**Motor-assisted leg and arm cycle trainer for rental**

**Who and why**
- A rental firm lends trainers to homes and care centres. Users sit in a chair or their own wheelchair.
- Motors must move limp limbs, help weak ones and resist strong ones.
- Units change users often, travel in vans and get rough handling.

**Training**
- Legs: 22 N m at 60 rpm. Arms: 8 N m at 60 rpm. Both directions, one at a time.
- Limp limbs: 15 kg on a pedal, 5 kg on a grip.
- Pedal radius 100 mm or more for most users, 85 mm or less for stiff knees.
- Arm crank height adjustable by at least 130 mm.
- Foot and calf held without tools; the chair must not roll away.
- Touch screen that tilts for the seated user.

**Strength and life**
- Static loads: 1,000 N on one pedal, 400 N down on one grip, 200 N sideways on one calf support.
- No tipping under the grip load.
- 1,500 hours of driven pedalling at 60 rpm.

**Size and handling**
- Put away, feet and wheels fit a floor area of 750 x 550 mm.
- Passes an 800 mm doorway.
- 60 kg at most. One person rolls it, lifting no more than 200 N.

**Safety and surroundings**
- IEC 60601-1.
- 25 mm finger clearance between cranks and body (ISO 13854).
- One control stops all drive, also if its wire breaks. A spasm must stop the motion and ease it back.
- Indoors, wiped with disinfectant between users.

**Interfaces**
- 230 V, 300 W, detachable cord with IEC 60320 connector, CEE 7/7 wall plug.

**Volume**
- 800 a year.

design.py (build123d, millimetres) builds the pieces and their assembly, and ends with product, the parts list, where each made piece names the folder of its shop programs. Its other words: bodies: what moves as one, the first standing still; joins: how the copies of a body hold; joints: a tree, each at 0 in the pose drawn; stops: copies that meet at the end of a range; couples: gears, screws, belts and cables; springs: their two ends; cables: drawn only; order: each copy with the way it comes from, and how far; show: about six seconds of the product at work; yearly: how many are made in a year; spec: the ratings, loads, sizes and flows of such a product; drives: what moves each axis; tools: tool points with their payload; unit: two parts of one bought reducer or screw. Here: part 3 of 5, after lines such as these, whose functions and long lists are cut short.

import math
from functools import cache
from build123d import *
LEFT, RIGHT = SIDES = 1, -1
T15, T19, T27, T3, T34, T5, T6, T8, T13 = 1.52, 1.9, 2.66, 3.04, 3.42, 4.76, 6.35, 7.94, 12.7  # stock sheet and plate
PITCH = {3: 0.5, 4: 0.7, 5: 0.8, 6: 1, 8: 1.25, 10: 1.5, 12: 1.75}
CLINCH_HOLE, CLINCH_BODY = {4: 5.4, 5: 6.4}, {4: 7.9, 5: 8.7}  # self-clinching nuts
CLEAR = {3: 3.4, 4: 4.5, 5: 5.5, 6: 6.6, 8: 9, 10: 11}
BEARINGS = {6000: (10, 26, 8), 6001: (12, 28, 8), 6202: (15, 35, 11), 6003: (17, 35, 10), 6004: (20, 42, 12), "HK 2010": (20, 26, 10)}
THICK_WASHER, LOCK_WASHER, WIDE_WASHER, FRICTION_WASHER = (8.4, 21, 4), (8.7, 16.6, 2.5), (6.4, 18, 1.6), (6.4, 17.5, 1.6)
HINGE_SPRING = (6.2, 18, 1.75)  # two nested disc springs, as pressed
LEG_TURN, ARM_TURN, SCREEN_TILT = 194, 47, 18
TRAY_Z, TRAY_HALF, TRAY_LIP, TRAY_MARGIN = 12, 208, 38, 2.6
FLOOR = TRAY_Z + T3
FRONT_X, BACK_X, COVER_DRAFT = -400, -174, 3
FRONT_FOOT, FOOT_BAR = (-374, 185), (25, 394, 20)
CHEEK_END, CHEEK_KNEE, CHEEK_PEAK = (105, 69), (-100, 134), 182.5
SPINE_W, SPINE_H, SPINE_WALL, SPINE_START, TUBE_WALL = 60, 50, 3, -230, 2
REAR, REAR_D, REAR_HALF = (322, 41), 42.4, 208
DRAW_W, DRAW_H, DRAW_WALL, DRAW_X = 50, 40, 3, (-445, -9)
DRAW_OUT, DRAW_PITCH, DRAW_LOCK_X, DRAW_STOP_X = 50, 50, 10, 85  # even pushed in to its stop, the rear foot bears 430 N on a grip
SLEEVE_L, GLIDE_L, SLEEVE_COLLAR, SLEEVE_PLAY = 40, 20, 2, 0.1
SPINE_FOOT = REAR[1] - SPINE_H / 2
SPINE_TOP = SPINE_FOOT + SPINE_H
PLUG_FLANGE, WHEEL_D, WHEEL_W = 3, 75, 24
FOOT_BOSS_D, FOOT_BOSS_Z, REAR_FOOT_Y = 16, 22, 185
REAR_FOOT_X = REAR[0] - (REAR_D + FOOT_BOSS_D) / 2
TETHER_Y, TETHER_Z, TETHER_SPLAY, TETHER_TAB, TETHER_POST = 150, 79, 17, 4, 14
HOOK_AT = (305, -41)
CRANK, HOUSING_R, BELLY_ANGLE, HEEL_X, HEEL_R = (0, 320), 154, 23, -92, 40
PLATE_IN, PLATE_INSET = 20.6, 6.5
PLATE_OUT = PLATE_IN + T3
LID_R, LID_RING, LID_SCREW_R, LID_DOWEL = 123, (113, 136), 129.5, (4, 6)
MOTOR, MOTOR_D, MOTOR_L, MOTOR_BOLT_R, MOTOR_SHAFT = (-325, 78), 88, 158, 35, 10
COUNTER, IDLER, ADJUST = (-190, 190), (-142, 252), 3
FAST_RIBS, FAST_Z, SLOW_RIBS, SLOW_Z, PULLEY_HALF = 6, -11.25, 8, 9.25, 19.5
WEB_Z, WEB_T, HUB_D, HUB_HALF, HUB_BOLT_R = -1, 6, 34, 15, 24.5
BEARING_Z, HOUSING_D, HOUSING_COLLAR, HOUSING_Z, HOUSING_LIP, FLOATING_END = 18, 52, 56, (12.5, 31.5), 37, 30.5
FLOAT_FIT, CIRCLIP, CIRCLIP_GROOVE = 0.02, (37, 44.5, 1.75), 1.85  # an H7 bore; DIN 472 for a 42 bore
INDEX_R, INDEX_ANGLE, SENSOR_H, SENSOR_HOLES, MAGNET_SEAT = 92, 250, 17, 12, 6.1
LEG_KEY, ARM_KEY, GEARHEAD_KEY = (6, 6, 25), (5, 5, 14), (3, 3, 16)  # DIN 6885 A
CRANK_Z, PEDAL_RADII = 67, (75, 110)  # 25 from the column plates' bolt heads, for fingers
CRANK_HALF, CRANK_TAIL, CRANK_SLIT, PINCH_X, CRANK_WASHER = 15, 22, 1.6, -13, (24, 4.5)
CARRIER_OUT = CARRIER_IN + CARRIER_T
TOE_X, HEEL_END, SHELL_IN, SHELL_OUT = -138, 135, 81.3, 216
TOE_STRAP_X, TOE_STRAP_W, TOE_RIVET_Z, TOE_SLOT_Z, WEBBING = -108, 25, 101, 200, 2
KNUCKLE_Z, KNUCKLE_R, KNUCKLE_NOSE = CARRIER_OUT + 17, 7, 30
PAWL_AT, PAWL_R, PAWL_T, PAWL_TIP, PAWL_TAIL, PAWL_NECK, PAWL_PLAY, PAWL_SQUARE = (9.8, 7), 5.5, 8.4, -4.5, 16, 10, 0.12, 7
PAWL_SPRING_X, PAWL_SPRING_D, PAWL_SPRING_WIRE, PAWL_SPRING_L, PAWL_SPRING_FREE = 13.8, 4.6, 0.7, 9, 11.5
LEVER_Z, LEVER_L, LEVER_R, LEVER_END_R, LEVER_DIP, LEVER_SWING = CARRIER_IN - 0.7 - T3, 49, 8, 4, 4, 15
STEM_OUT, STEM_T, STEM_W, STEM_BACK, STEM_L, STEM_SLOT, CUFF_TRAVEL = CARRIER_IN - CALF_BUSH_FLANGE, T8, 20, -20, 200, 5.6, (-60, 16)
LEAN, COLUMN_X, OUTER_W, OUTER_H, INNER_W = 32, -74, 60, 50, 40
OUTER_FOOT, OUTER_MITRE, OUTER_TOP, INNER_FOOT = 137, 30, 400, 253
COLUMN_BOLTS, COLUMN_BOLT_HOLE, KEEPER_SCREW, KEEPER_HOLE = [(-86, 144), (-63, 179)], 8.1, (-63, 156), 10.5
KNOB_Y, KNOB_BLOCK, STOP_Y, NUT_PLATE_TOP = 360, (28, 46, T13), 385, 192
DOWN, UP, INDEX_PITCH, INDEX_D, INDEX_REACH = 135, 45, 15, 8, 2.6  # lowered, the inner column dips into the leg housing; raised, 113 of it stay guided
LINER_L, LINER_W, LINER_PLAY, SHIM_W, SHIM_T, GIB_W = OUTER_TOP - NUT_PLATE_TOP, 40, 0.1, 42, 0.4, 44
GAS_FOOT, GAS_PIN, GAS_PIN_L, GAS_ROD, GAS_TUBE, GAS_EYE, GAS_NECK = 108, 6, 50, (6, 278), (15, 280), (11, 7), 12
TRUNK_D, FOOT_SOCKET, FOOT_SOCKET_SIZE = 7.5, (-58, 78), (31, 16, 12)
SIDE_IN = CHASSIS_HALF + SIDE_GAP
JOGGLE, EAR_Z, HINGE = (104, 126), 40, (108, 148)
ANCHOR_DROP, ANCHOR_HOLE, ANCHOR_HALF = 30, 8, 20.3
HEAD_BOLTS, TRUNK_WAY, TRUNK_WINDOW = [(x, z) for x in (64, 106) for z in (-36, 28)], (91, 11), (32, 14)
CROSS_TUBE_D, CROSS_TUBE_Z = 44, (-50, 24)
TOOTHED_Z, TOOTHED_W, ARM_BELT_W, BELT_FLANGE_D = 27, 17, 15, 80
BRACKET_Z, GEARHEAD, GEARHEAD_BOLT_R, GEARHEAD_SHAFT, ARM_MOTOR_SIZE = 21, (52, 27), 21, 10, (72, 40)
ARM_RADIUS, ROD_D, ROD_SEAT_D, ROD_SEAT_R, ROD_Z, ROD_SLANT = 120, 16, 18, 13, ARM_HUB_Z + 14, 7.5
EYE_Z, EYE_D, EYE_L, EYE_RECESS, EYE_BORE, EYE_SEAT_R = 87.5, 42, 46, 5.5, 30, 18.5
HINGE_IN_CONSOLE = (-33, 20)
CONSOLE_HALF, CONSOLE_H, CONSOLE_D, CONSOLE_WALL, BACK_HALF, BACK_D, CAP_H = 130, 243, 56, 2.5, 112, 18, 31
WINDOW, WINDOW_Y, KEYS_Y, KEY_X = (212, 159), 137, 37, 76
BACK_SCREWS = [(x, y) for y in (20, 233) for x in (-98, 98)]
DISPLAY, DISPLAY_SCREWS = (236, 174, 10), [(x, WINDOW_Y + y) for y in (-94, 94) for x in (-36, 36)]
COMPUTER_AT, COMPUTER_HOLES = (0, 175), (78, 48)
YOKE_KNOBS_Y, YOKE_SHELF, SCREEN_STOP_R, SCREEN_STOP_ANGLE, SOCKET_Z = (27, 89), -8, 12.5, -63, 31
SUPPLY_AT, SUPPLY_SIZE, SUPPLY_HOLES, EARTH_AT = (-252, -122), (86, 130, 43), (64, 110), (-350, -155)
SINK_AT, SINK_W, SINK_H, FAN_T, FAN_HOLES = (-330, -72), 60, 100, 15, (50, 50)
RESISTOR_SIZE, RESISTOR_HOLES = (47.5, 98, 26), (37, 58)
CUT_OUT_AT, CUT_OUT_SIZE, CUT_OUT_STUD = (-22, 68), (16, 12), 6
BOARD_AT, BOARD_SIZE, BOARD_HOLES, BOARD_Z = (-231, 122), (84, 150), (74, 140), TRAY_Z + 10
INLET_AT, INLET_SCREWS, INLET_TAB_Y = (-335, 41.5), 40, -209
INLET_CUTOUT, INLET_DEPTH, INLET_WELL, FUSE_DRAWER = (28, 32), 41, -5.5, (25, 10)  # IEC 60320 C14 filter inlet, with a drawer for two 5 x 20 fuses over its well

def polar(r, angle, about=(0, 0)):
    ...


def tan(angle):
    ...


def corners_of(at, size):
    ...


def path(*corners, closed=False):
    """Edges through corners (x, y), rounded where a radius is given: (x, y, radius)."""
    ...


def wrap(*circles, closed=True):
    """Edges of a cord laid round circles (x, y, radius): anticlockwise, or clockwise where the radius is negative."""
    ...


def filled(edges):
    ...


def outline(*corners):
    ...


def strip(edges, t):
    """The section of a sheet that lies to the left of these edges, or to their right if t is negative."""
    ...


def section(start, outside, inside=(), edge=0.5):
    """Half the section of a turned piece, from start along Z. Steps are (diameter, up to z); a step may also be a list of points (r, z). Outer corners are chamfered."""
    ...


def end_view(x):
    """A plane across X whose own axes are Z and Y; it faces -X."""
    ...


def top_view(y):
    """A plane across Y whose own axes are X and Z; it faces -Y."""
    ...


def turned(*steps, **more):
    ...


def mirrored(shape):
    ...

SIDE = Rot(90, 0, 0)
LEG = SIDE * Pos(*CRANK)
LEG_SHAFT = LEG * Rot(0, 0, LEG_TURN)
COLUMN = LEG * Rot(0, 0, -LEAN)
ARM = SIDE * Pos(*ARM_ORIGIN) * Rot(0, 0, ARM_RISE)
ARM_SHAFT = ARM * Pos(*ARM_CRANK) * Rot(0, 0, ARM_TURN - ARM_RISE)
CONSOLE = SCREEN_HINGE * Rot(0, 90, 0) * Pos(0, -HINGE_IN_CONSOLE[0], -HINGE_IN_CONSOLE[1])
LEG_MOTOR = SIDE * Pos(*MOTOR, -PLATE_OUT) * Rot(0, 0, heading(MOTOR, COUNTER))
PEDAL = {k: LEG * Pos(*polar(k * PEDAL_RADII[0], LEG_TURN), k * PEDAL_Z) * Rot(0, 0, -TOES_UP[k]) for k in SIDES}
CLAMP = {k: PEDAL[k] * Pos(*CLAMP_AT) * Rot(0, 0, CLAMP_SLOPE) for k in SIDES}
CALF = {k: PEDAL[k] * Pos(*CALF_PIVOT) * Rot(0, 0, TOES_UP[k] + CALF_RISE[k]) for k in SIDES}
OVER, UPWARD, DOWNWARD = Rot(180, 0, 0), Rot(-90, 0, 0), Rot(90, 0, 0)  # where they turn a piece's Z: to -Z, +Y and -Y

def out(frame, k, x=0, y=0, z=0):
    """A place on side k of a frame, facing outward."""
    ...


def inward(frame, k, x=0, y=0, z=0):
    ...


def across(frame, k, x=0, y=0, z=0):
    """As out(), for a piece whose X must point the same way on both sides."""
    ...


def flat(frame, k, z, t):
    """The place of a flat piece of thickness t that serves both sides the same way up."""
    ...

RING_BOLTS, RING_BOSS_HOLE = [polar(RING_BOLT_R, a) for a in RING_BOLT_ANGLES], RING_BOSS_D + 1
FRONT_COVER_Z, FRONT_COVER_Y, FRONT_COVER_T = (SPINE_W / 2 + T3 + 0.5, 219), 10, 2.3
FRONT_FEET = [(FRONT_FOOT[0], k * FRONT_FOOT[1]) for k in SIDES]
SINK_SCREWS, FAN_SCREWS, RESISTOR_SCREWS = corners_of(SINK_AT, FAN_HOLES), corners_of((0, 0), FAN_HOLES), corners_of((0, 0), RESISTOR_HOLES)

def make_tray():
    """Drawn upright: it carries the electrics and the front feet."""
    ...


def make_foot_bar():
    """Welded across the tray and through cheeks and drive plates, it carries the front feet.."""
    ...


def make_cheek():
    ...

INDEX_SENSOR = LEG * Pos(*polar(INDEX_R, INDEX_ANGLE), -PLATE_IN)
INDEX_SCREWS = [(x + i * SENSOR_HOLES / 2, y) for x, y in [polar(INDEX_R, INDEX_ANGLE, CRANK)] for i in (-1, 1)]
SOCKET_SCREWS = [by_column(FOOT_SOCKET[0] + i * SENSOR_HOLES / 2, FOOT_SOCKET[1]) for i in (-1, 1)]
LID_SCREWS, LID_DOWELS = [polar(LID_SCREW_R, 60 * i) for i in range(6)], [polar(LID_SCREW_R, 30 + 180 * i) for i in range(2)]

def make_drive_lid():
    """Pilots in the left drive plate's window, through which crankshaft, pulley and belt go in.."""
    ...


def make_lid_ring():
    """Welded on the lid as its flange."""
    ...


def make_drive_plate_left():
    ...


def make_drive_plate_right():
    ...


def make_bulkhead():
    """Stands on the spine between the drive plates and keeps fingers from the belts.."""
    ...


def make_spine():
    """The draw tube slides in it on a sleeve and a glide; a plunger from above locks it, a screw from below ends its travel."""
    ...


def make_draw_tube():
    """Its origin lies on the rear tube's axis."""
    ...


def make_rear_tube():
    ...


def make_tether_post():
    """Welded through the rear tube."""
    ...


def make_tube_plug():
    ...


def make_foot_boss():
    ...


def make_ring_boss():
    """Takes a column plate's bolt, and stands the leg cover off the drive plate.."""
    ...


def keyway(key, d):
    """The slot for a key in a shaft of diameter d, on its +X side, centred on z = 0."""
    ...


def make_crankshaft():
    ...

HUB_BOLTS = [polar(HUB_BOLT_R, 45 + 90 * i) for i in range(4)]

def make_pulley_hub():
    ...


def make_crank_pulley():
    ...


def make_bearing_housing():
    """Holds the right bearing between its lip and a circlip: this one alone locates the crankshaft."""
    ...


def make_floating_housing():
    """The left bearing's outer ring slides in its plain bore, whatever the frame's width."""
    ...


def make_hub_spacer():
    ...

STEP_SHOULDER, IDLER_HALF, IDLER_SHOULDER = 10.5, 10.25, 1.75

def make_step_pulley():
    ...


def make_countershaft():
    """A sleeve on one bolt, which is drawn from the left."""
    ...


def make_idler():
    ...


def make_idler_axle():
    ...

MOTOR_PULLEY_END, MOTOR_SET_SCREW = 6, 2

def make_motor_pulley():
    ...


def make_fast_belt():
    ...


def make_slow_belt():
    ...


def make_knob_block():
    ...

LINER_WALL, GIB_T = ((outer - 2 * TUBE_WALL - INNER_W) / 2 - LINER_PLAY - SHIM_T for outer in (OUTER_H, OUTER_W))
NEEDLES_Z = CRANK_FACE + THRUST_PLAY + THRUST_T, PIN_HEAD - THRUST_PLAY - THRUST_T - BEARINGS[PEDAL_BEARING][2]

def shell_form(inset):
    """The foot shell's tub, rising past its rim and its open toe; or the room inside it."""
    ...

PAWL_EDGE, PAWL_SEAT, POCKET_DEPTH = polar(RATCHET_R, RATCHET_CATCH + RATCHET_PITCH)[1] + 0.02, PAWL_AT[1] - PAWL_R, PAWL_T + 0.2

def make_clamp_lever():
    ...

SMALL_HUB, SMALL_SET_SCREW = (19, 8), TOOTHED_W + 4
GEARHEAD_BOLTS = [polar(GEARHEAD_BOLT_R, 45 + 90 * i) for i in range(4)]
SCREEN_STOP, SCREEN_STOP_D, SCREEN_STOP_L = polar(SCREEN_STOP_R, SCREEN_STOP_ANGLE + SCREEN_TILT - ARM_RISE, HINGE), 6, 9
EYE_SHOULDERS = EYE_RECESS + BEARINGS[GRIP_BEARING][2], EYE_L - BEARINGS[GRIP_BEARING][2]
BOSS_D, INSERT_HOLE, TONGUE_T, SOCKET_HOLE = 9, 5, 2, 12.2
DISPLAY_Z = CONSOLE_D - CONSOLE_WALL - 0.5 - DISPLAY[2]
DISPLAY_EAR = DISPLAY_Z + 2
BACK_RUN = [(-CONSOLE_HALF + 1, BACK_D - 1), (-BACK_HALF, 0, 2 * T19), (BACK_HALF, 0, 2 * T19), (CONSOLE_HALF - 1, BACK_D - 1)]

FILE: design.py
def console_form(inset):
    """The front shell's body, from behind the back plate to the screen; or the room inside it."""
    lean, half, face = tan(1), CONSOLE_HALF - inset, CONSOLE_D - inset
    with BuildPart() as body:
        with BuildSketch(top_view(CONSOLE_H + 5)):
            front = half - (face - BACK_D) * lean
            add(outline((-half - (BACK_D + 5) * lean, -5), (half + (BACK_D + 5) * lean, -5), (front, face, 11 - inset), (-front, face, 11 - inset)))
        extrude(amount=CONSOLE_H + 10)
        with BuildSketch(end_view(CONSOLE_HALF + 5)):
            chin = 14 + inset * tan(22.5)
            add(outline((-6, inset - 6 * lean), (CONSOLE_D - 13 - inset * tan(22.5), inset + 43 * lean, 6 - inset), (face + 1, chin + 1), (face + 1, CONSOLE_H - inset - 57 * lean), (-6, CONSOLE_H - inset + 6 * lean)))
        extrude(amount=2 * CONSOLE_HALF + 10, mode=Mode.INTERSECT)
    return body.part


def behind_rim():
    """The back plate's room, and all behind it."""
    inside = T19 * tan(22.5)
    corner = [(BACK_HALF - inside, T19 + 0.1), (BACK_HALF - inside + BACK_D - T19 + 0.4, BACK_D + 0.5), (CONSOLE_HALF + 50, BACK_D + 0.5), (CONSOLE_HALF + 50, -40)]
    return top_view(CONSOLE_H + 50) * outline(*corner, *[(-x, z) for x, z in corner[::-1]])


@cache
def console_room():
    inner = CONSOLE_D - CONSOLE_WALL
    with BuildPart() as room:
        add(console_form(CONSOLE_WALL))
        extrude(behind_rim(), CONSOLE_H + 100, dir=(0, -1, 0))
        with Locations(*[(x, CONSOLE_H, T19 + TONGUE_T + 0.1) for x, _ in BACK_SCREWS[2:]]):
            Box(18, 9, 6, align=(Align.CENTER, Align.CENTER, Align.MAX))
        for places, top, d, hole in ((BACK_SCREWS[:2], T19, BOSS_D, INSERT_HOLE), (BACK_SCREWS[2:], T19 + TONGUE_T, BOSS_D, INSERT_HOLE), (DISPLAY_SCREWS, DISPLAY_EAR, 6.5, 2.3)):
            for x, y in places:
                with Locations((x, y, top)):
                    spread = (inner - top) * tan(0.5)
                    Cone(d / 2, d / 2 + spread, inner - top, align=(Align.CENTER, Align.CENTER, Align.MIN), mode=Mode.SUBTRACT)
                    Cone(hole / 2, hole / 2 - spread, inner - top, align=(Align.CENTER, Align.CENTER, Align.MIN))
    return room.part


KEY_FOIL, FOIL_T, BADGE, SOUND_PORT = (222, 28), 0.5, (94, 19), 3


def console_openings():
    """The window, and the shallow beds of key foil and badge."""
    with BuildPart() as openings:
        with BuildSketch(Plane.XY.offset(CONSOLE_D - CONSOLE_WALL)), Locations((0, WINDOW_Y)):
            RectangleRounded(*WINDOW, 1)
        extrude(amount=CONSOLE_WALL, taper=-30)
        with BuildSketch(Plane.XY.offset(CONSOLE_D - FOIL_T)):
            with Locations((0, KEYS_Y)):
                SlotOverall(KEY_FOIL[0] + 0.6, KEY_FOIL[1] + 0.6)
            with Locations((0, CONSOLE_H - 13)):
                SlotOverall(*BADGE)
        extrude(amount=FOIL_T)
        with BuildSketch(Plane.XY.offset(CONSOLE_D - CONSOLE_WALL)), Locations((0, KEYS_Y)):
            Circle(SOUND_PORT / 2)
            with Locations((0, -6)):  # for the foil's tail
                SlotOverall(16, 3)
        extrude(amount=CONSOLE_WALL - FOIL_T)
    return openings.part


@cache
def console_front_moulding():
    with BuildPart() as front:
        add(console_form(0))
        add(console_room(), mode=Mode.SUBTRACT)
        add(console_openings(), mode=Mode.SUBTRACT)
    return front.part


@cache
def make_console_front():
    with BuildPart() as front:
        add(console_front_moulding())
        with Locations(top_view(0)), Locations((0, SOCKET_Z)):
            Hole(SOCKET_HOLE / 2, 6)
    return front.part


def cap_form(inset):
    """The cap over the console's top, from y = 0 up; or the room inside it."""
    side = inset * tan(22.5)
    with BuildPart() as cap:
        with BuildSketch(top_view(0)):
            half = [(BACK_HALF - side, inset), (CONSOLE_HALF - inset, BACK_D + side), (CONSOLE_HALF - inset - 0.5, CONSOLE_D - inset, 11 - inset)]
            add(outline(*half, *[(-x, *rest) for x, *rest in half[::-1]]))
        extrude(amount=-CAP_H)
        draft(cap.faces().filter_by(lambda f: abs(f.normal_at().Y) < 0.5), Plane((0, 0, 0), z_dir=(0, 1, 0)), 2)
        with BuildSketch(end_view(CONSOLE_HALF + 5)):
            add(outline((-5, -1), (CONSOLE_D + 5, -1), (CONSOLE_D + 5, CAP_H - 17 - inset * 1.2), (CONSOLE_D - 22, CAP_H - inset, 30 - inset), (-5, CAP_H - inset)))
        extrude(amount=2 * CONSOLE_HALF + 10, mode=Mode.INTERSECT)
        with BuildSketch(Plane.XY.offset(-5)):
            half = [(CONSOLE_HALF + 5, -1), (CONSOLE_HALF + 5, CAP_H - 15 - inset * 1.2), (CONSOLE_HALF - 24, CAP_H - inset - 0.5, 30 - inset)]
            add(outline(*half, *[(-x, *rest) for x, *rest in half[::-1]]))
        extrude(amount=CONSOLE_D + 10, mode=Mode.INTERSECT)
    return cap.part


CAP_Y, CAP_DIMPLES, CAP_DIMPLE_BALL = CONSOLE_H + 0.3, [(x, 20) for x in (-48, 48)], 25
TONGUE_Y = BACK_SCREWS[2][1] - CAP_Y


@cache
def console_cap_moulding():
    with BuildPart() as cap:
        add(cap_form(0))
        add(cap_form(CONSOLE_WALL), mode=Mode.SUBTRACT)
        with Locations(*[(x, CAP_H - 1.1 + CAP_DIMPLE_BALL, z) for x, z in CAP_DIMPLES]):
            Sphere(CAP_DIMPLE_BALL, mode=Mode.SUBTRACT)
        for x, _ in BACK_SCREWS[2:]:  # tongues for the upper back screws
            for y, half, back, front in ((TONGUE_Y - 7, 7, 0.18, -0.18), (0, 7.5, 0, 0), (CAP_H - 2, 8, 0, 0.28)):
                with BuildSketch(top_view(y)):
                    add(outline((x - half, T19 + back), (x + half, T19 + back), (x + half, T19 + TONGUE_T + front), (x - half, T19 + TONGUE_T + front)))
            loft(ruled=True)
    return cap.part


@cache
def make_console_cap():
    with BuildPart() as cap:
        add(console_cap_moulding())
        with Locations(*[(x, TONGUE_Y) for x, _ in BACK_SCREWS[2:]]):
            Hole(CLEAR[4] / 2, 6)
    return cap.part


COMPUTER_POSTS = corners_of(COMPUTER_AT, COMPUTER_HOLES)


@cache
def make_console_back():
    with BuildPart() as back:
        extrude(top_view(CONSOLE_H) * strip(path(*BACK_RUN), T19), CONSOLE_H, dir=(0, -1, 0))
        for places, d in ((BACK_SCREWS, CLEAR[4]), (COMPUTER_POSTS, 4.2), ([(0, y) for y in YOKE_KNOBS_Y], CLINCH_HOLE[5])):
            with Locations(*places):
                Hole(d / 2, 5)
    return back.part


EAR_OUT, EAR_R, YOKE_BORE = EAR_Z - FRICTION_WASHER[2], 18.5, 6.35


@cache
def make_yoke():
    """Carries the console on its back; its ears turn between the side plates."""
    hinge = HINGE_IN_CONSOLE[::-1]
    with BuildPart() as yoke:
        with BuildSketch(end_view(28)):
            add(strip(path((-T5, 136), (-T5, YOKE_SHELF - T5, 2 * T5), (6, YOKE_SHELF - T5)), T5))
        extrude(amount=56)
        with BuildSketch(Plane.XY.offset(-T5)):
            for k in SIDES:
                add(outline((k * 29, 8), (k * 21, 24, 12), (k * 21, 104, 8), (k * 29, 116)))
        extrude(amount=T5, mode=Mode.SUBTRACT)
        fillet(yoke.edges().filter_by(Axis.Z).group_by(Axis.Y)[-1], 5)
        with BuildSketch(Plane.XY.offset(6)):
            add(strip(path((-EAR_OUT, -20), (-EAR_OUT, YOKE_SHELF, 2 * T5), (EAR_OUT, YOKE_SHELF, 2 * T5), (EAR_OUT, -20)), -T5))
        extrude(amount=28)
        for k in SIDES:
            with BuildSketch(end_view(k * (EAR_OUT - T5 / 2))):
                add(filled(wrap((6, -20, 0), (*hinge, EAR_R), (34, -20, 0))))
                with Locations(hinge):
                    Circle(YOKE_BORE / 2, mode=Mode.SUBTRACT)
                    SlotArc(Edge.make_three_point_arc(*(polar(SCREEN_STOP_R, SCREEN_STOP_ANGLE + SCREEN_TILT - a) for a in (0.9, 45, 89.1))), SCREEN_STOP_D + 0.4, mode=Mode.SUBTRACT)
            extrude(amount=T5 / 2, both=True)
        with BuildSketch(top_view(YOKE_SHELF)), Locations((0, SOCKET_Z + 6)):
            SlotOverall(32, 20, rotation=90)
        extrude(amount=T5, mode=Mode.SUBTRACT)
        with Locations(*[(0, y) for y in YOKE_KNOBS_Y]):
            Hole(CLEAR[5] / 2, T5 + 1)
    return yoke.part


@cache
def make_drive_board():
    with BuildPart() as board:
        with BuildSketch():
            RectangleRounded(*BOARD_SIZE, 3)
            with GridLocations(*BOARD_HOLES, 2, 2):
                Circle(3.2 / 2, mode=Mode.SUBTRACT)
        extrude(amount=1.6)
    return board.part


# ---------------------------------------------------------------- standard parts
ON_FACE, UNDER_FACE = (Align.CENTER, Align.CENTER, Align.MIN), (Align.CENTER, Align.CENTER, Align.MAX)
HEX_KEY = {3: 2, 4: 2.5, 5: 3, 6: 4, 8: 5}
BUTTON_HEADS = {3: (5.7, 1.65), 4: (7.6, 2.2), 5: (9.5, 2.75), 6: (10.5, 3.3), 8: (14, 4.4)}
CAP_HEADS, NUTS = {4: 7, 5: 8.5, 6: 10}, {4: (7, 3.2), 6: (10, 5.2), 10: (16, 5), 12: (18, 6)}


def screw(head, d, length, key, top):
    with BuildPart() as piece:
        revolve(Plane.XZ * outline((0, -length), (d / 2 - 0.4, -length), (d / 2, 0.4 - length), *head, (0, top)), Axis.Z)
        with BuildSketch(Plane.XY.offset(top)):
            RegularPolygon(key / 2, 6, major_radius=False)
        extrude(amount=-0.35 * d, mode=Mode.SUBTRACT)
    return piece.part


@cache
def button_screw(d, length):
    wide, high = BUTTON_HEADS[d]
    return screw([(d / 2, 0), (wide / 2, 0), (wide / 2, 0.15 * high), (0.38 * wide, 0.66 * high), (0.23 * wide, high)], d, length, HEX_KEY[d], high)


@cache
def cap_screw(d, length):
    return screw([(d / 2, 0), (CAP_HEADS[d] / 2, 0), (CAP_HEADS[d] / 2, d)], d, length, d - 1, d)


@cache
def sunk_screw(d, length):
    return screw([(d / 2, -0.62 * d), (1.12 * d, 0)], d, length, HEX_KEY[d], 0)


@cache
def set_screw(d, length):
    return screw([(d / 2, 0)], d, length, d / 2, 0)


@cache
def shoulder_screw(shoulder, thread=11):
    """An 8 mm shoulder with an M6 thread and a low head; its origin lies under the head."""
    return screw([(3, -shoulder), (3.99, -shoulder), (3.99, 0), (6.5, 0), (6.5, 2.7), (6, 3.2)], 6, shoulder + thread, 4, 3.2)


@cache
def tapping_screw(d, length):
    return turned(-length, [[(0.1 * d, -length), (d / 2, 0.8 * d - length), (d / 2, 0)], (1.9 * d, 0.8 * d)], edge=0.3)


@cache
def ring(bore, d, high):
    return turned(0, [(d, high)], [(bore, high)], edge=0)


@cache
def rod(d, length):
    return turned(0, [(d, length)], edge=0.2)


@cache
def nut(d, crown=0):
    """Plain, or with a locking ring or dome of that height."""
    flats_across, high = NUTS[d]
    with BuildPart() as piece:
        with BuildSketch():
            RegularPolygon(flats_across / 2, 6, major_radius=False)
        extrude(amount=high)
        if crown:
            with Locations((0, 0, high)):
                Cylinder(flats_across * 0.47, crown, align=ON_FACE)
            fillet(piece.edges().sort_by(Axis.Z)[-1], min(crown - 0.5, 4.4))
        Cylinder(d / 2, 7.2 if crown > 4 else high + crown, align=ON_FACE, mode=Mode.SUBTRACT)
    return piece.part


@cache
def clinch_nut(d):
    return turned(-0.9, [(CLINCH_HOLE[d], 0), (CLINCH_BODY[d], 2)], [(d, 2)], edge=0)


@cache
def rivet(d, grip):
    with BuildPart() as piece:
        Cylinder(d / 2, grip, align=UNDER_FACE)
        dome = Edge.make_three_point_arc((0.875 * d, 0), (0.55 * d, 0.43 * d), (0, 0.6 * d))
        revolve(Plane.XZ * filled([dome, *path((0, 0.6 * d), (0, 0), (0.875 * d, 0))]), Axis.Z)
        mirror(about=Plane.XY.offset(-grip / 2))
    return piece.part


@cache
def insert():
    return turned(-6, [(INSERT_HOLE, 0)], [(4, 0)], edge=0)


def race(number):
    d, outer, _ = BEARINGS[number]
    return d + 0.32 * (outer - d)


def inner_ring(number):
    return ring(BEARINGS[number][0], race(number), BEARINGS[number][2])


def outer_ring(number):
    return ring(race(number) + 0.1, *BEARINGS[number][1:])


@cache
def key(size):
    with BuildPart() as piece:
        extrude(keyway(size, 0), size[1], dir=(1, 0, 0))
    return piece.part


@cache
def grommet(hole, sheet):
    return turned(-1.5, [(hole + 5, 0), (hole, sheet), (hole + 5, sheet + 1.5)], [(hole - 5, sheet + 1.5)])


# ---------------------------------------------------------------- bought units
def tapped(places, d, z, depth, face=Location()):
    """Female threads of a bought unit, from the face at z."""
    return [{"male": False, "d": d, "pitch": PITCH[d], "from": spot(face, x, y, z), "to": spot(face, x, y, z + depth)} for x, y in places]


def stud(d, start, end, pitch=None):
    return [{"male": True, "d": d, "pitch": pitch or PITCH[d], "from": [0, 0, start], "to": [0, 0, end]}]


MOTOR_FACE_HOLES = [polar(MOTOR_BOLT_R, 90 * i) for i in range(4)]


@cache
def make_leg_motor():
    with BuildPart() as motor:
        revolve(section(-MOTOR_L, [(56, 22 - MOTOR_L), (MOTOR_D, 36 - MOTOR_L), (MOTOR_D - 2, -14), (MOTOR_D, 0)], [(0, -40), (MOTOR_SHAFT + 0.1, 0)], edge=1.5), Axis.Z)
        with Locations(*MOTOR_FACE_HOLES):
            Hole(5 / 2, 10)
    return motor.part


@cache
def make_leg_motor_shaft():
    end, flat_from = PLATE_OUT + MOTOR_PULLEY_END, 14
    with BuildPart() as shaft:
        revolve(section(-39.9, [(MOTOR_SHAFT, end)]), Axis.Z)
        with Locations((MOTOR_SHAFT / 2 - 0.5, 0, flat_from)):
            Box(MOTOR_SHAFT, MOTOR_SHAFT, end - flat_from, align=(Align.MIN, Align.CENTER, Align.MIN), mode=Mode.SUBTRACT)
    return shaft.part


GEARHEAD_BACK = BRACKET_Z - GEARHEAD[1]


@cache
def make_gearhead():
    with BuildPart() as head:
        revolve(section(GEARHEAD_BACK, [(GEARHEAD[0], BRACKET_Z), (26, BRACKET_Z + 2)], [(GEARHEAD_SHAFT + 0.1, BRACKET_Z + 2)]), Axis.Z)
        with Locations(*[(x, y, BRACKET_Z) for x, y in GEARHEAD_BOLTS]):
            Hole(4 / 2, 8)
    return head.part


@cache
def make_gearhead_shaft():
    """It comes with its key."""
    with BuildPart() as shaft:
        revolve(section(GEARHEAD_BACK + 10, [(GEARHEAD_SHAFT, TOOTHED_Z + TOOTHED_W + SMALL_HUB[1])]), Axis.Z)
        extrude(Pos(0, 0, TOOTHED_Z + 12) * keyway(GEARHEAD_KEY, GEARHEAD_SHAFT), GEARHEAD_KEY[1], dir=(1, 0, 0))
    return shaft.part


@cache
def make_arm_motor():
    back = GEARHEAD_BACK - ARM_MOTOR_SIZE[1]
    return turned(back, [(44, back + 6), (ARM_MOTOR_SIZE[0], GEARHEAD_BACK)], [(0, back + 10), (GEARHEAD_SHAFT + 0.1, GEARHEAD_BACK)], edge=1.5)


@cache
def make_arm_motor_shaft():
    return turned(GEARHEAD_BACK - ARM_MOTOR_SIZE[1] + 10.1, [(GEARHEAD_SHAFT, GEARHEAD_BACK + 9.8)])


SENSOR_FEET = [(i * SENSOR_HOLES / 2, 0) for i in (-1, 1)]


@cache
def make_index_sensor():
    with BuildPart() as sensor:
        Box(20, 10, SENSOR_H, align=ON_FACE)
        with Locations(*SENSOR_FEET):
            Hole(3 / 2, 7)
    return sensor.part


CLIP_RISE = 8.6


@cache
def make_cable_clip():
    """The cable runs along its Y."""
    with BuildPart() as clip:
        Box(16, 16, 1.5, align=ON_FACE)
        with BuildSketch(Plane.XZ):
            add(filled(wrap((-3, 1, 0), (3, 1, 0), (0, CLIP_RISE, TRUNK_D / 2 + 1.6))))
            with Locations((0, CLIP_RISE)):
                Circle(TRUNK_D / 2 + 0.2, mode=Mode.SUBTRACT)
        extrude(amount=3, both=True)
    return clip.part


LUG_T, LUG_L = 0.8, 15


@cache
def make_earth_lug():
    with BuildPart() as lug:
        with BuildSketch():
            add(filled(wrap((0, 0, 4), (LUG_L, -2, 0), (LUG_L, 2, 0))))
            Circle(4.3 / 2, mode=Mode.SUBTRACT)
        extrude(amount=LUG_T)
        with Locations((LUG_L, 0, 0)):
            Box(8, 4.5, 4, align=(Align.MAX, Align.CENTER, Align.MIN))
    return lug.part

@cache
def make_power_supply():
    with BuildPart() as supply:
        Box(*SUPPLY_SIZE, align=ON_FACE)
        with Locations(*corners_of((0, 0), SUPPLY_HOLES)):
            Hole(4 / 2, 6)
        with Locations((0, 0, SUPPLY_SIZE[2])), GridLocations(0, 8, 1, 13):
            Box(SUPPLY_SIZE[0] - 20, 3, 2, mode=Mode.SUBTRACT)
    return supply.part


@cache
def make_brake_resistor():
    with BuildPart() as resistor:
        Box(*RESISTOR_SIZE[:2], 3.5, align=ON_FACE)
        Box(26, *RESISTOR_SIZE[1:], align=ON_FACE)
        with Locations(*RESISTOR_SCREWS):
            Hole(CLEAR[4] / 2)
    return resistor.part


SINK_FACE, SINK_SIDE = Pos(0, -SINK_W / 2, SINK_H / 2) * DOWNWARD, Pos(SINK_W / 2, *CUT_OUT_AT) * Rot(0, 90, 0)


@cache
def make_thermal_cut_out():
    """Screwed into the heat sink's thick wall, and wired in series with the resistor."""
    return turned(-CUT_OUT_STUD, [(4, 0), CUT_OUT_SIZE], edge=0.3)


@cache
def make_heat_sink():
    """It stands upright over the tray's outlet, with the resistor on its thick wall."""
    with BuildPart() as sink:
        with BuildSketch():
            RectangleRounded(SINK_W, SINK_W, 2)
            with Locations((0, 4.5)), GridLocations(5.2, 0, 8, 1):
                Rectangle(3.8, 45, mode=Mode.SUBTRACT)
            with GridLocations(49, 0, 2, 1):
                Rectangle(6, 36, mode=Mode.SUBTRACT)
        extrude(amount=SINK_H)
        with Locations(*[Pos(*at, z) for at in FAN_SCREWS for z in (0, SINK_H)], *[SINK_FACE * Pos(*at) for at in RESISTOR_SCREWS], SINK_SIDE):
            Hole(4 / 2, 9)
    return sink.part


@cache
def make_fan():
    """Frame, hub and struts; its blades are left off."""
    with BuildPart() as fan:
        with BuildSketch():
            RectangleRounded(SINK_W, SINK_W, 4)
            Circle(SINK_W / 2 - 1.5, mode=Mode.SUBTRACT)
            Circle(12)
            for turn in (45, 135):
                Rectangle(SINK_W, 2, rotation=turn)
            with Locations(*FAN_SCREWS):
                Circle(CLEAR[4] / 2, mode=Mode.SUBTRACT)
        extrude(amount=FAN_T)
    return fan.part


@cache
def make_gas_spring():
    """Its origin lies in its eye."""
    d, length = GAS_TUBE
    with BuildPart() as piece:
        revolve(section(-GAS_NECK - length, [(d, -GAS_NECK), (GAS_ROD[0], -ANCHOR_HOLE / 2 - 1)], [(GAS_ROD[0] + 0.1, -GAS_NECK - 10), (0, -ANCHOR_HOLE / 2 - 1)]), Axis.Z)
        Cylinder(ANCHOR_HOLE / 2 + 3, GAS_EYE[1], rotation=(90, 0, 0))
        Cylinder(ANCHOR_HOLE / 2, GAS_EYE[1], rotation=(90, 0, 0), mode=Mode.SUBTRACT)
    return piece.part


@cache
def make_gas_spring_rod():
    """Its origin lies in its eye."""
    with BuildPart() as piece:
        revolve(section(GAS_PIN / 2 + 1, [GAS_ROD]), Axis.Z)
        Cylinder(GAS_EYE[0] / 2, GAS_EYE[1], rotation=(90, 0, 0))
        Cylinder(GAS_PIN / 2 + 0.05, GAS_EYE[1], rotation=(90, 0, 0), mode=Mode.SUBTRACT)
    return piece.part


POWER_PLUG, SIGNAL_PLUG, TRUNK_PLUG_SIZE = (9, 12, 22), (12, 6, 10), (10, 27, 20)


@cache
def board_plug(size):
    """A keyed header with its plug in."""
    with BuildPart() as plug:
        Box(*size[:2], size[2] * 0.55, align=ON_FACE)
        Box(size[0] - 1.6, size[1] - 1.6, size[2], align=ON_FACE)
    return plug.part


JUNCTION_AT, JUNCTION, LEAD_PLUG = (48, 0), (16, 44, 20), (10, 27, 12)


@cache
def make_lead_plug():
    """Its nose reaches down from z = 0."""
    with BuildPart() as plug:
        Box(*LEAD_PLUG, align=ON_FACE)
        Box(LEAD_PLUG[0] - 2, LEAD_PLUG[1] - 4, 8, align=UNDER_FACE)
    return plug.part


FOOT_PLUG = Pos(0, FOOT_SOCKET_SIZE[1] - 4, FOOT_SOCKET_SIZE[2] / 2) * UPWARD * Rot(0, 0, 90)
HEAD_PLUG = Pos(0, 0, JUNCTION[2])


@cache
def make_foot_socket():
    """It lies flat on the drive plate, beside the crank pulley.."""
    wide, long, thick = FOOT_SOCKET_SIZE
    with BuildPart() as socket:
        with Locations(FOOT_PLUG):
            Box(thick, wide, long, align=UNDER_FACE)
        add(FOOT_PLUG * make_lead_plug(), mode=Mode.SUBTRACT)
        with Locations(*SENSOR_FEET):
            Hole(3 / 2, 6)
    return socket.part


@cache
def make_junction():
    with BuildPart() as block:
        Box(*JUNCTION, align=ON_FACE)
        with Locations((0, 0, JUNCTION[2])), GridLocations(0, 36, 1, 2):
            Box(12, 8, 6)
        add(HEAD_PLUG * make_lead_plug(), mode=Mode.SUBTRACT)
    return block.part


@cache
def make_mains_inlet():
    drawer = (0, INLET_CUTOUT[1] / 2 - FUSE_DRAWER[1] / 2 - 1.5)
    with BuildPart() as inlet:
        with BuildSketch():
            SlotOverall(INLET_SCREWS + 10, 14)
            RectangleRounded(INLET_CUTOUT[0] + 3, INLET_CUTOUT[1] + 3, 3)
            with GridLocations(INLET_SCREWS, 0, 2, 1):
                Circle(CLEAR[3] / 2, mode=Mode.SUBTRACT)
        extrude(amount=2)
        with BuildSketch():
            RectangleRounded(INLET_CUTOUT[0] - 0.6, INLET_CUTOUT[1] - 0.6, 2)
        extrude(amount=-INLET_DEPTH)
        with BuildSketch(Plane.XY.offset(2)), Locations((0, INLET_WELL)):
            RectangleRounded(24, 16, 3)
        extrude(amount=-17, mode=Mode.SUBTRACT)
        with BuildSketch(Plane.XY.offset(2)), Locations(drawer):
            Rectangle(*FUSE_DRAWER)
            Rectangle(FUSE_DRAWER[0] - 1, FUSE_DRAWER[1] - 1, mode=Mode.SUBTRACT)
        extrude(amount=-2, mode=Mode.SUBTRACT)
    return inlet.part


@cache
def make_appliance_plug():
    """IEC 60320 C13: its nose is 18 long."""
    with BuildPart() as plug:
        with BuildSketch(Plane.XY.offset(-15)):
            RectangleRounded(24.06, 16.06, 3)
        extrude(amount=22)
        with BuildPart():
            with Locations((0, 0, 3)):
                Box(31, 25, 24, align=ON_FACE)
            fillet(edges(), 4)
        with Locations(Pos(-15, -2, 18) * Rot(0, -90, 0)):
            Cone(7, 5, 26, align=ON_FACE)
    return plug.part


WALL_PLUG_D = 37


@cache
def make_wall_plug():
    """CEE 7/7."""
    with BuildPart() as plug:
        revolve(section(0, [[(6, 0), (7, 14), (WALL_PLUG_D / 2, 28), (WALL_PLUG_D / 2, 48)]], [(0, 48)]), Axis.Z)
        with Locations((0, 0, 48)), GridLocations(0, 19, 1, 2):
            Cylinder(4.8 / 2, 19, align=ON_FACE)
    return plug.part


@cache
def make_levelling_foot():
    return turned(0, [(25, 6), (13, 9), (6, 34)], edge=1)


@cache
def make_wheel_hub():
    return turned(0, [(54, WHEEL_W - 2), (20, WHEEL_W)], [(8.1, WHEEL_W)])


@cache
def make_wheel_tyre():
    with BuildPart() as tyre:
        revolve(Plane.XZ * outline((27, 0), (WHEEL_D / 2, 0, 6), (WHEEL_D / 2, WHEEL_W - 1, 6), (27, WHEEL_W - 1)), Axis.Z)
    return tyre.part


@cache
def star_knob(d, high, neck, lobes, thread, length, pin=None):
    """Its origin lies where the stud leaves the knob."""
    with BuildPart() as knob:
        with BuildSketch(Plane.XY.offset(neck)):
            Circle(d / 2)
            if lobes:
                with PolarLocations(0.6 * d, lobes):
                    Circle(0.17 * d, mode=Mode.SUBTRACT)
                fillet(vertices(), 0.05 * d)
        extrude(amount=high)
        chamfer(knob.faces().sort_by(Axis.Z)[-1].edges(), 0.03 * d)
        Cylinder(0.9 * thread + 1, neck, align=ON_FACE)
        Cylinder(thread / 2, length, align=UNDER_FACE)
        if pin:
            add(pin, mode=Mode.SUBTRACT)
    return knob.part


@cache
def make_index_pin():
    """Its head is captive in the column knob."""
    return turned(-COLUMN_STUD - INDEX_REACH, [(INDEX_D, 0), (INDEX_D + 3, 3)], edge=0.2)


COLUMN_STUD = 26
PLUNGER_THREAD, PLUNGER_HEX, PLUNGER_KNOB, PLUNGER_LIFT = (-4, 20), (13, 12), (25, 20), 8


@cache
def make_foot_plunger():
    """Its origin lies on the spine's top.."""
    (low, high), (across_flats, long) = PLUNGER_THREAD, PLUNGER_HEX
    with BuildPart() as plunger:
        revolve(section(low, [(12, high)], edge=0), Axis.Z)
        with BuildSketch(Plane.XY.offset(high)):
            RegularPolygon(across_flats / 2, 6, major_radius=False)
        extrude(amount=long)
        Hole(INDEX_D / 2 + 0.02)
        with Locations((0, 0, high)):
            Cylinder(INDEX_D / 2 + 1.1, PLUNGER_LIFT + 2, align=ON_FACE, mode=Mode.SUBTRACT)
    return plunger.part


@cache
def make_plunger_pin():
    """Pulled up by its knob."""
    (low, high), (d, tall) = PLUNGER_THREAD, PLUNGER_KNOB
    seat = high + PLUNGER_HEX[1]
    knob = [(7, seat), (6, seat + 8), (d / 2, seat + tall - 6), (d / 2, seat + tall - 2), (d / 2 - 3, seat + tall)]
    return turned(low - PLUNGER_LIFT, [(INDEX_D, high), (INDEX_D + 2, high + 2), (INDEX_D, seat), knob], [(0, seat + tall)], edge=0.2)


def draw_gap(outside, inside):
    """The section between the spine's bore and the draw tube, less this play on either side."""
    with BuildSketch() as gap:
        RectangleRounded(SPINE_W - 2 * (SPINE_WALL + outside), SPINE_H - 2 * (SPINE_WALL + outside), SPINE_WALL - outside)
        RectangleRounded(DRAW_W + 2 * inside, DRAW_H + 2 * inside, 2 * DRAW_WALL + inside, mode=Mode.SUBTRACT)
    return gap.sketch


@cache
def make_draw_sleeve():
    """Lines the spine's mouth. The ribs that take up the tube's scatter are left off."""
    with BuildPart() as sleeve:
        extrude(draw_gap(-0.04, SLEEVE_PLAY), -SLEEVE_L)
        extrude(draw_gap(-SPINE_WALL, SLEEVE_PLAY), SLEEVE_COLLAR)
        with Locations(Pos(0, -SPINE_H / 2, DRAW_STOP_X - CHEEK_END[0]) * DOWNWARD):
            Hole(CLEAR[5] / 2, 10)
    return sleeve.part


@cache
def make_draw_glide():
    """Caps the draw tube's tail and runs in the spine. Its sprung pads are drawn solid."""
    with BuildPart() as glide:
        extrude(draw_gap(SLEEVE_PLAY, -0.04), GLIDE_L)
        extrude(draw_gap(SLEEVE_PLAY, -DRAW_WALL), -SLEEVE_COLLAR)
    return glide.part


@cache
def make_lever_tip():
    with BuildPart() as tip:
        with BuildSketch(Plane.XY.offset(T3 / 2)), Locations((LEVER_L - 4, 0)):
            SlotOverall(24, 14)
        extrude(amount=3, both=True)
        fillet(tip.edges().filter_by(Plane.XY), 1.2)
        add(make_clamp_lever(), mode=Mode.SUBTRACT)
    return tip.part


@cache
def make_toe_buckle():
    """It lies under the sole, from z = 0 up."""
    with BuildPart() as buckle:
        with BuildSketch():
            RectangleRounded(TOE_STRAP_W + 7, 9, 2)
            Rectangle(TOE_STRAP_W + 0.4, WEBBING, mode=Mode.SUBTRACT)
        extrude(amount=14)
    return buckle.part


@cache
def make_column_bush():
    """Keeps the trunk cable off the edge of the inner column's foot.."""
    bore = INNER_W - 2 * TUBE_WALL + 0.08
    with BuildPart() as bush:
        with BuildSketch():
            RectangleRounded(bore, bore, TUBE_WALL + 0.04)
            RectangleRounded(33, 33, 2, mode=Mode.SUBTRACT)
        extrude(amount=20, both=True)
        split(bisect_by=Plane((0, 0, -0.5), z_dir=(-tan(OUTER_MITRE), 0, 1)))
    return bush.part


@cache
def make_trunk_bush():
    """Lines the window through the arm unit's floor and the head plate.."""
    long, wide = TRUNK_WINDOW
    with BuildPart() as bush:
        for more, amount in ((3, 1.5), (0.08, -T3 - T6)):
            with BuildSketch():
                SlotOverall(long + more, wide + more)
            extrude(amount=amount)
        with BuildSketch():
            SlotOverall(long - 4, wide - 4)
        extrude(amount=T3 + T6, both=True, mode=Mode.SUBTRACT)
    return bush.part


@cache
def make_crank_cap():
    """Flat, so that the calf rest's pivot passes over it."""
    bore, high = CRANK_WASHER[0] / 2 - 0.08, CRANK_WASHER[1]
    with BuildPart() as cap:
        revolve(Plane.XZ * outline((bore, 0), (14, 0), (14, high + 1, 2), (0, high + 1), (0, high), (bore, high)), Axis.Z)
    return cap.part


@cache
def make_hub_plug():
    with BuildPart() as plug:
        revolve(Plane.XZ * outline((9.5, -3.5), (11.045, -3.5), (11.045, 0), (15.5, 0), (14, 4, 4), (0, 5), (0, 2), (9.5, 2)), Axis.Z)
    return plug.part


@cache
def make_heel_dot_left():
    with BuildPart() as dot:
        add(shell_form(-1.5))
        with Locations((84, -41, SHELL_OUT)):
            Cylinder(13, 40, mode=Mode.INTERSECT)
        add(shell_form(0), mode=Mode.SUBTRACT)
    return dot.part


@cache
def make_heel_dot_right():
    return mirrored(make_heel_dot_left())


@cache
def make_tube_saddle():
    with BuildPart() as saddle:
        with BuildSketch():
            RectangleRounded(32, 30, 4)
            Circle(TETHER_POST / 2 + 0.1, mode=Mode.SUBTRACT)
        extrude(amount=-23)
        with Locations((0, 0, REAR[1] - TETHER_Z)):
            Cylinder(REAR_D / 2, 40, rotation=(90, 0, 0), mode=Mode.SUBTRACT)
    return saddle.part


REEL_MOUTH, REEL_HALF, REEL_CAP, REEL_BADGE = (100, 24), 28, (10, 3.5), (14, 9, 0.6)
REEL_CIRCLES = [(36, 4, 8), (92, 4, 8), (74, 29, 26), (56, 33, 22)]


@cache
def make_tether_reel():
    """A rounded case with a stepped cap on each side, and an oval bed for a badge."""
    (proud, step), (x, z, r) = REEL_CAP, REEL_CIRCLES[2]
    case = lambda inset: Plane.XZ * filled(wrap(*[(a, b, c - inset) for a, b, c in REEL_CIRCLES]))
    with BuildPart() as bed:
        with BuildSketch(Plane((x, 0, z), x_dir=(0, 1, 0), z_dir=(tan(35), 0, 1))):
            Ellipse(*REEL_BADGE[:2])
        extrude(amount=r + 1)
        extrude(case(REEL_BADGE[2]), REEL_HALF, both=True, mode=Mode.SUBTRACT)
    with BuildPart() as reel:
        for inset, half, edge in ((0, REEL_HALF, 3), (step, REEL_HALF + proud, 4)):
            with BuildPart():
                extrude(case(inset), half, both=True)
                fillet(edges().filter_by(Plane.XZ), edge)
        add(bed.part, mode=Mode.SUBTRACT)
        with BuildSketch():
            add(filled(wrap((0, 0, 17), (30, -17, 0), (30, 17, 0))))
            Circle(CLEAR[8] / 2, mode=Mode.SUBTRACT)
        extrude(amount=TETHER_TAB)
    return reel.part


@cache
def make_reel_lever():
    with BuildPart() as lever:
        with BuildSketch(Plane.XZ):
            add(outline((12, 31, 1.5), (40, 25), (40, 30), (12, 36, 1.5)))
        extrude(amount=5, both=True)
        add(make_tether_reel(), mode=Mode.SUBTRACT)
    return lever.part


HOOK_WIRE, HOOK_EYE = 7, 58


@cache
def make_tether_strap():
    """It leaves the reel flat, and stands on edge where it is sewn round the hook."""
    with BuildPart() as strap:
        for part, twist, thick in ((0, 0, 2), (0.22, 8, 2), (0.5, 55, 2.5), (0.75, 85, 5), (1, 90, 6)):
            x, z = (a + (b - a) * part for a, b in zip((REEL_MOUTH[0] - 3, REEL_MOUTH[1] + 1), (HOOK_AT[0] - 5, HOOK_AT[1])))
            with BuildSketch(Plane.YZ.offset(x)), Locations((0, z)):
                Rectangle(48, thick, rotation=twist)
        loft()
        with Locations((HOOK_AT[0], 0, HOOK_AT[1])):
            Cylinder(HOOK_WIRE / 2 + 3.5, 49)
        add([make_tether_reel(), make_tether_hook()], mode=Mode.SUBTRACT)
    return strap.part


@cache
def make_tether_hook():
    with BuildPart() as hook:
        eye = Wire(path((0, -HOOK_EYE / 2 - 5, 5), (52, 0, 5), (0, HOOK_EYE / 2 + 5, 5), closed=True))
        bill = Wire(path((44, 0), (128, 0, 18), (128, 40, 18), (88, 40)))
        for run in (Pos(HOOK_AT[0], 0, HOOK_AT[1]) * Rot(90, 0, 0) * eye, Pos(HOOK_AT[0], 0, HOOK_AT[1]) * bill):
            with BuildSketch(Plane(run @ 0, z_dir=run % 0)):
                Circle(HOOK_WIRE / 2 - 0.2 * (not run.is_closed))
            sweep(path=run)
    return hook.part


@cache
def make_display():
    with BuildPart() as display:
        with Locations((0, WINDOW_Y, DISPLAY_Z)):
            Box(*DISPLAY, align=ON_FACE)
        with BuildSketch(Plane.XY.offset(DISPLAY_Z)), Locations(*DISPLAY_SCREWS):
            RectangleRounded(12, 16, 2)
            Circle(3.2 / 2, mode=Mode.SUBTRACT)
        extrude(amount=DISPLAY_EAR - DISPLAY_Z)
    return display.part


@cache
def make_computer():
    with BuildPart() as computer:
        with BuildSketch():
            RectangleRounded(COMPUTER_HOLES[0] + 8, COMPUTER_HOLES[1] + 8, 3)
            with GridLocations(*COMPUTER_HOLES, 2, 2):
                Circle(3.2 / 2, mode=Mode.SUBTRACT)
        extrude(amount=1.6)
        Box(26, 26, 12, align=ON_FACE)
        with GridLocations(0, COMPUTER_HOLES[1], 1, 2):
            Box(44, 7, 10, align=ON_FACE)
    return computer.part


@cache
def make_key_foil():
    with BuildPart() as foil:
        with BuildSketch():
            SlotOverall(*KEY_FOIL)
            Circle(SOUND_PORT / 2, mode=Mode.SUBTRACT)
        extrude(amount=FOIL_T)
    return foil.part


@cache
def make_foil_key():
    with BuildPart() as dome:
        with BuildSketch():
            SlotOverall(56, 20)
        extrude(amount=1)
        chamfer(dome.faces().sort_by(Axis.Z)[-1].edges(), 0.6)
    return dome.part


@cache
def make_console_socket():
    return turned(-15, [(12, 0), (16, 2)], [(0, -8), (8, 2)], edge=0.3)


@cache
def make_console_plug():
    relief = [step for i in range(4) for step in ((6.5, 14 + 3 * i), (10 - 0.7 * i, 16 + 3 * i))]
    return turned(-8, [(8, 2), (14, 13), *relief], edge=0.3)


# ---------------------------------------------------------------- where the copies go
WHEELS = {k: out(SIDE, k, *REAR, REAR_HALF) for k in SIDES}
FRONT_FLANGE = COLUMN * Pos(COLUMN_X - OUTER_H / 2, KNOB_Y) * Rot(0, -90, 0)
BACK_FLANGE = COLUMN * Pos(COLUMN_X + OUTER_H / 2, STOP_Y) * Rot(0, 90, 0)
COLUMN_KNOB = FRONT_FLANGE * Pos(0, 0, COLUMN_STUD - (OUTER_H - INNER_W) / 2)
STEP, IDLE = SIDE * Pos(*COUNTER), SIDE * Pos(*IDLER)
MOTOR_PULLEY = LEG_MOTOR * Pos(0, 0, PLATE_OUT)
INLET = Pos(INLET_AT[0], INLET_TAB_Y, INLET_AT[1]) * DOWNWARD
MAINS_PLUG = INLET * Pos(0, INLET_WELL)
BOARD = Pos(*BOARD_AT, BOARD_Z)
SOCKET = CONSOLE * Pos(0, SOCKET_Z * tan(1), SOCKET_Z) * Rot(89, 0, 0)
KNUCKLE = {k: out(CLAMP[k], k, z=KNUCKLE_Z) for k in SIDES}
ARM_CRANKS = {k: out(ARM_SHAFT, k) for k in SIDES}
PAWL = {k: CLAMP[k] * Pos(*PAWL_AT) for k in SIDES}
PAWL_SPRING = {k: CLAMP[k] * Pos(PAWL_SPRING_X, PAWL_SEAT - PAWL_SPRING_L, k * (CARRIER_OUT + PAWL_T / 2)) * UPWARD for k in SIDES}
LEVER = {k: flat(PAWL[k] * Rot(0, 0, -LEVER_DIP), k, LEVER_Z, T3) for k in SIDES}
LEG_CRANKS = {k: out(LEG_SHAFT, k, z=CRANK_Z) for k in SIDES}
SINK = Pos(*SINK_AT, FLOOR)
RESISTOR, CUT_OUT = SINK * SINK_FACE, SINK * SINK_SIDE
COLUMN_SOCKET, ARM_JUNCTION = COLUMN * Pos(*FOOT_SOCKET, -PLATE_IN), ARM * Pos(JUNCTION_AT[0], T3, JUNCTION_AT[1]) * UPWARD
SLIDER = {k: across(CALF[k], k, 0, STEM_BACK, STEM_OUT) for k in SIDES}
COLUMN_PLATE_OUT, SIDE_OUT, EAR_IN = OUTER_W / 2 + T5, SIDE_IN + T3, EAR_OUT - T5
HINGE_STACK = [EAR_IN - sum(part[2] for part in (FRICTION_WASHER, WIDE_WASHER, HINGE_SPRING)[:i]) for i in (1, 2, 3)]
LIP_IN = (TRAY_MARGIN - (TRAY_Z - FRONT_COVER_Y) * tan(COVER_DRAFT)) * math.cos(math.radians(COVER_DRAFT)) + T3
EARTH = Pos(*EARTH_AT, FLOOR)
FOOT_LOCK, FOOT_STOP = Pos(DRAW_LOCK_X, 0, SPINE_TOP), Pos(DRAW_STOP_X, 0, SPINE_FOOT) * OVER
TRUNK_CLIPS = [((-100, 170), 0), ((-104, 260), 0), ((-58, 372), -60)]
COLUMN_BOLT_PLACES = [out(frame, k, *at, COLUMN_PLATE_OUT) for k in SIDES for frame, places in ((COLUMN, COLUMN_BOLTS), (LEG, RING_BOLTS)) for at in places]
LEG_BEARINGS = [out(LEG, k, z=BEARING_Z) for k in SIDES]
STEP_BEARINGS = [out(STEP, k, z=STEP_SHOULDER) for k in SIDES]
IDLER_BEARINGS = [out(IDLE * Pos(0, 0, SLOW_Z), k, z=IDLER_SHOULDER) for k in SIDES]
PEDAL_BEARINGS = [out(PEDAL[k], k, z=z) for k in SIDES for z in NEEDLES_Z]
ARM_BEARINGS = [ARM_SHAFT * Pos(0, 0, z) for z in (CROSS_TUBE_Z[1] - BEARINGS[6003][2], CROSS_TUBE_Z[0])]
GRIP_BEARINGS = [ARM_CRANKS[k] * Pos(ARM_RADIUS, 0, EYE_Z + z) for k in SIDES for z in (EYE_RECESS, EYE_SHOULDERS[1])]
LINERS = [COLUMN * Pos(COLUMN_X, OUTER_TOP) * Rot(0, turn, 0) * Pos(0, 0, -INNER_W / 2 - LINER_PLAY - LINER_WALL) for turn in (90, -90)]
GIBS = [COLUMN * Pos(COLUMN_X, OUTER_TOP) * Rot(0, turn, 0) * Pos(0, 0, -INNER_W / 2 - LINER_PLAY - GIB_T) for turn in (180, 0)]
HOOK_OVER = {LEFT: Location(), RIGHT: Pos(0, 0, 2 * HOOK_AT[1]) * OVER}
COVER_PAD, WALL_PLUG = (-250, 225), Pos(690, -330, WALL_PLUG_D / 2) * Rot(0, 0, 10) * Rot(0, 90, 0)

if __name__ == "__main__":
    assembly = Compound(children=[
        Location() * make_tray(),  # Tray-1
        Pos(FRONT_FOOT[0], 0, FLOOR) * make_foot_bar(),  # Foot bar-1
        *[flat(SIDE, k, SPINE_W / 2, T3) * make_cheek() for k in SIDES],  # Cheek
        flat(SIDE, LEFT, PLATE_IN, T3) * make_drive_plate_left(),  # Drive plate left-1
        flat(SIDE, RIGHT, PLATE_IN, T3) * make_drive_plate_right(),  # Drive plate right-1
        flat(LEG, LEFT, PLATE_IN, T3) * make_drive_lid(),  # Drive lid-1
        flat(LEG, LEFT, PLATE_OUT, T3) * make_lid_ring(),  # Lid ring-1
        *[out(LEG, LEFT, *at, PLATE_OUT + T3 - 0.02) * sunk_screw(4, 8) for at in LID_SCREWS],  # Lid screw
        *[inward(LEG, LEFT, *at, PLATE_IN) * clinch_nut(4) for at in LID_SCREWS],  # Lid nut
        *[out(LEG, LEFT, *at, PLATE_IN) * rod(*LID_DOWEL) for at in LID_DOWELS],  # Lid dowel
        SIDE * Pos(0, SPINE_FOOT + SPINE_H / 2) * make_spine(),  # Spine-1
        SIDE * Pos(*REAR) * make_draw_tube(),  # Draw tube-1
        SIDE * Pos(CHEEK_END[0], REAR[1]) * Rot(0, 90, 0) * make_draw_sleeve(),  # Draw sleeve-1
        SIDE * Pos(REAR[0] + DRAW_X[0], REAR[1]) * Rot(0, 90, 0) * make_draw_glide(),  # Draw glide-1
        FOOT_LOCK * Rot(0, 0, 90) * make_knob_block(),  # Knob block-1
        FOOT_LOCK * make_foot_plunger(),  # Foot plunger-1
        FOOT_LOCK * make_plunger_pin(),  # Plunger pin-1
        FOOT_LOCK * Pos(0, 0, KNOB_BLOCK[2]) * nut(12),  # Plunger nut-1
        FOOT_STOP * clinch_nut(5),  # Stop nut-1
        FOOT_STOP * Pos(0, 0, 2) * button_screw(5, 10),  # Foot stop screw-1
        Pos(HEEL_X, 0, SPINE_TOP) * Rot(0, -90, 0) * make_bulkhead(),  # Bulkhead-1
        SIDE * Pos(*REAR) * make_rear_tube(),  # Rear tube-1
        *[WHEELS[k] * make_tube_plug() for k in SIDES],  # Tube plug
        *[Pos(REAR_FOOT_X, -k * REAR_FOOT_Y, FOOT_BOSS_Z) * make_foot_boss() for k in SIDES],  # Foot boss
        *[Pos(REAR[0], -k * TETHER_Y, TETHER_Z) * OVER * make_tether_post() for k in SIDES],  # Tether post
        *[out(LEG, k, *at) * make_ring_boss() for k in SIDES for at in RING_BOLTS],  # Ring boss
        *[Pos(*at) * make_levelling_foot() for at in FRONT_FEET + [(REAR_FOOT_X, -k * REAR_FOOT_Y) for k in SIDES]],  # Levelling foot
        *[WHEELS[k] * Pos(0, 0, PLUG_FLANGE + 0.5) * make_wheel_hub() for k in SIDES],  # Wheel hub
        *[WHEELS[k] * Pos(0, 0, PLUG_FLANGE + 0.5) * make_wheel_tyre() for k in SIDES],  # Wheel tyre
        *[WHEELS[k] * Pos(0, 0, PLUG_FLANGE + WHEEL_W + 1) * shoulder_screw(WHEEL_W + 1) for k in SIDES],  # Wheel screw

        LEG_SHAFT * make_crankshaft(),  # Crankshaft-1
        LEG_SHAFT * Pos(20 / 2, 0, 0) * key(LEG_KEY),  # Crank key-1
        LEG_SHAFT * make_pulley_hub(),  # Pulley hub-1
        LEG_SHAFT * make_crank_pulley(),  # Crank pulley-1
        *[LEG_SHAFT * Pos(*at, WEB_Z + WEB_T) * cap_screw(6, 12) for at in HUB_BOLTS],  # Hub screw
        LEG_SHAFT * Pos(INDEX_R, 0, WEB_Z) * rod(6, 3),  # Index magnet-1
        *[out(LEG_SHAFT, k) * make_hub_spacer() for k in SIDES],  # Hub spacer
        out(LEG, RIGHT) * make_bearing_housing(),  # Bearing housing-1
        out(LEG, LEFT) * make_floating_housing(),  # Floating housing-1
        inward(LEG, RIGHT, z=BEARING_Z) * ring(*CIRCLIP),  # Bearing circlip-1
        *[place * inner_ring(6004) for place in LEG_BEARINGS],  # Crank bearing inner
        *[place * outer_ring(6004) for place in LEG_BEARINGS],  # Crank bearing outer
        STEP * make_step_pulley(),  # Step pulley-1
        STEP * make_countershaft(),  # Countershaft-1
        *[place * inner_ring(6001) for place in STEP_BEARINGS],  # Step bearing inner
        *[place * outer_ring(6001) for place in STEP_BEARINGS],  # Step bearing outer
        IDLE * Pos(0, 0, SLOW_Z) * make_idler(),  # Idler-1
        IDLE * make_idler_axle(),  # Idler axle-1
        *[place * inner_ring(6000) for place in IDLER_BEARINGS],  # Idler bearing inner
        *[place * outer_ring(6000) for place in IDLER_BEARINGS],  # Idler bearing outer
        *[out(IDLE, k, z=PLATE_OUT) * button_screw(6, 12) for k in SIDES],  # Axle screw
        out(STEP, LEFT, z=PLATE_OUT) * button_screw(5, 50),  # Countershaft bolt-1
        out(STEP, RIGHT, z=PLATE_OUT) * clinch_nut(5),  # Countershaft nut-1
        *[SIDE * Pos(*at, -PLATE_IN) * Rot(0, 0, turn) * make_cable_clip() for at, turn in TRUNK_CLIPS],  # Cable clip
        LEG_MOTOR * make_leg_motor(),  # Leg motor-1
        LEG_MOTOR * make_leg_motor_shaft(),  # Leg motor shaft-1
        MOTOR_PULLEY * make_motor_pulley(),  # Motor pulley-1
        MOTOR_PULLEY * Pos(MOTOR_SHAFT / 2 + 4.5, 0, MOTOR_SET_SCREW) * Rot(0, 90, 0) * set_screw(4, 5),  # Set screw-1
        *[LEG_MOTOR * Pos(*at, T3) * cap_screw(5, 10) for at in MOTOR_FACE_HOLES],  # Motor screw
        SIDE * make_fast_belt(),  # Fast belt-1
        SIDE * make_slow_belt(),  # Slow belt-1
        INDEX_SENSOR * make_index_sensor(),  # Index sensor-1
        *[out(SIDE, RIGHT, *at, PLATE_OUT) * button_screw(3, 8) for at in INDEX_SCREWS],  # Sensor screw
        COLUMN_SOCKET * make_foot_socket(),  # Foot socket-1
        *[out(SIDE, RIGHT, *at, PLATE_OUT) * button_screw(3, 8) for at in SOCKET_SCREWS],  # Socket screw
        *[place * make_lead_plug() for place in (COLUMN_SOCKET * FOOT_PLUG, ARM_JUNCTION * HEAD_PLUG)],  # Lead plug
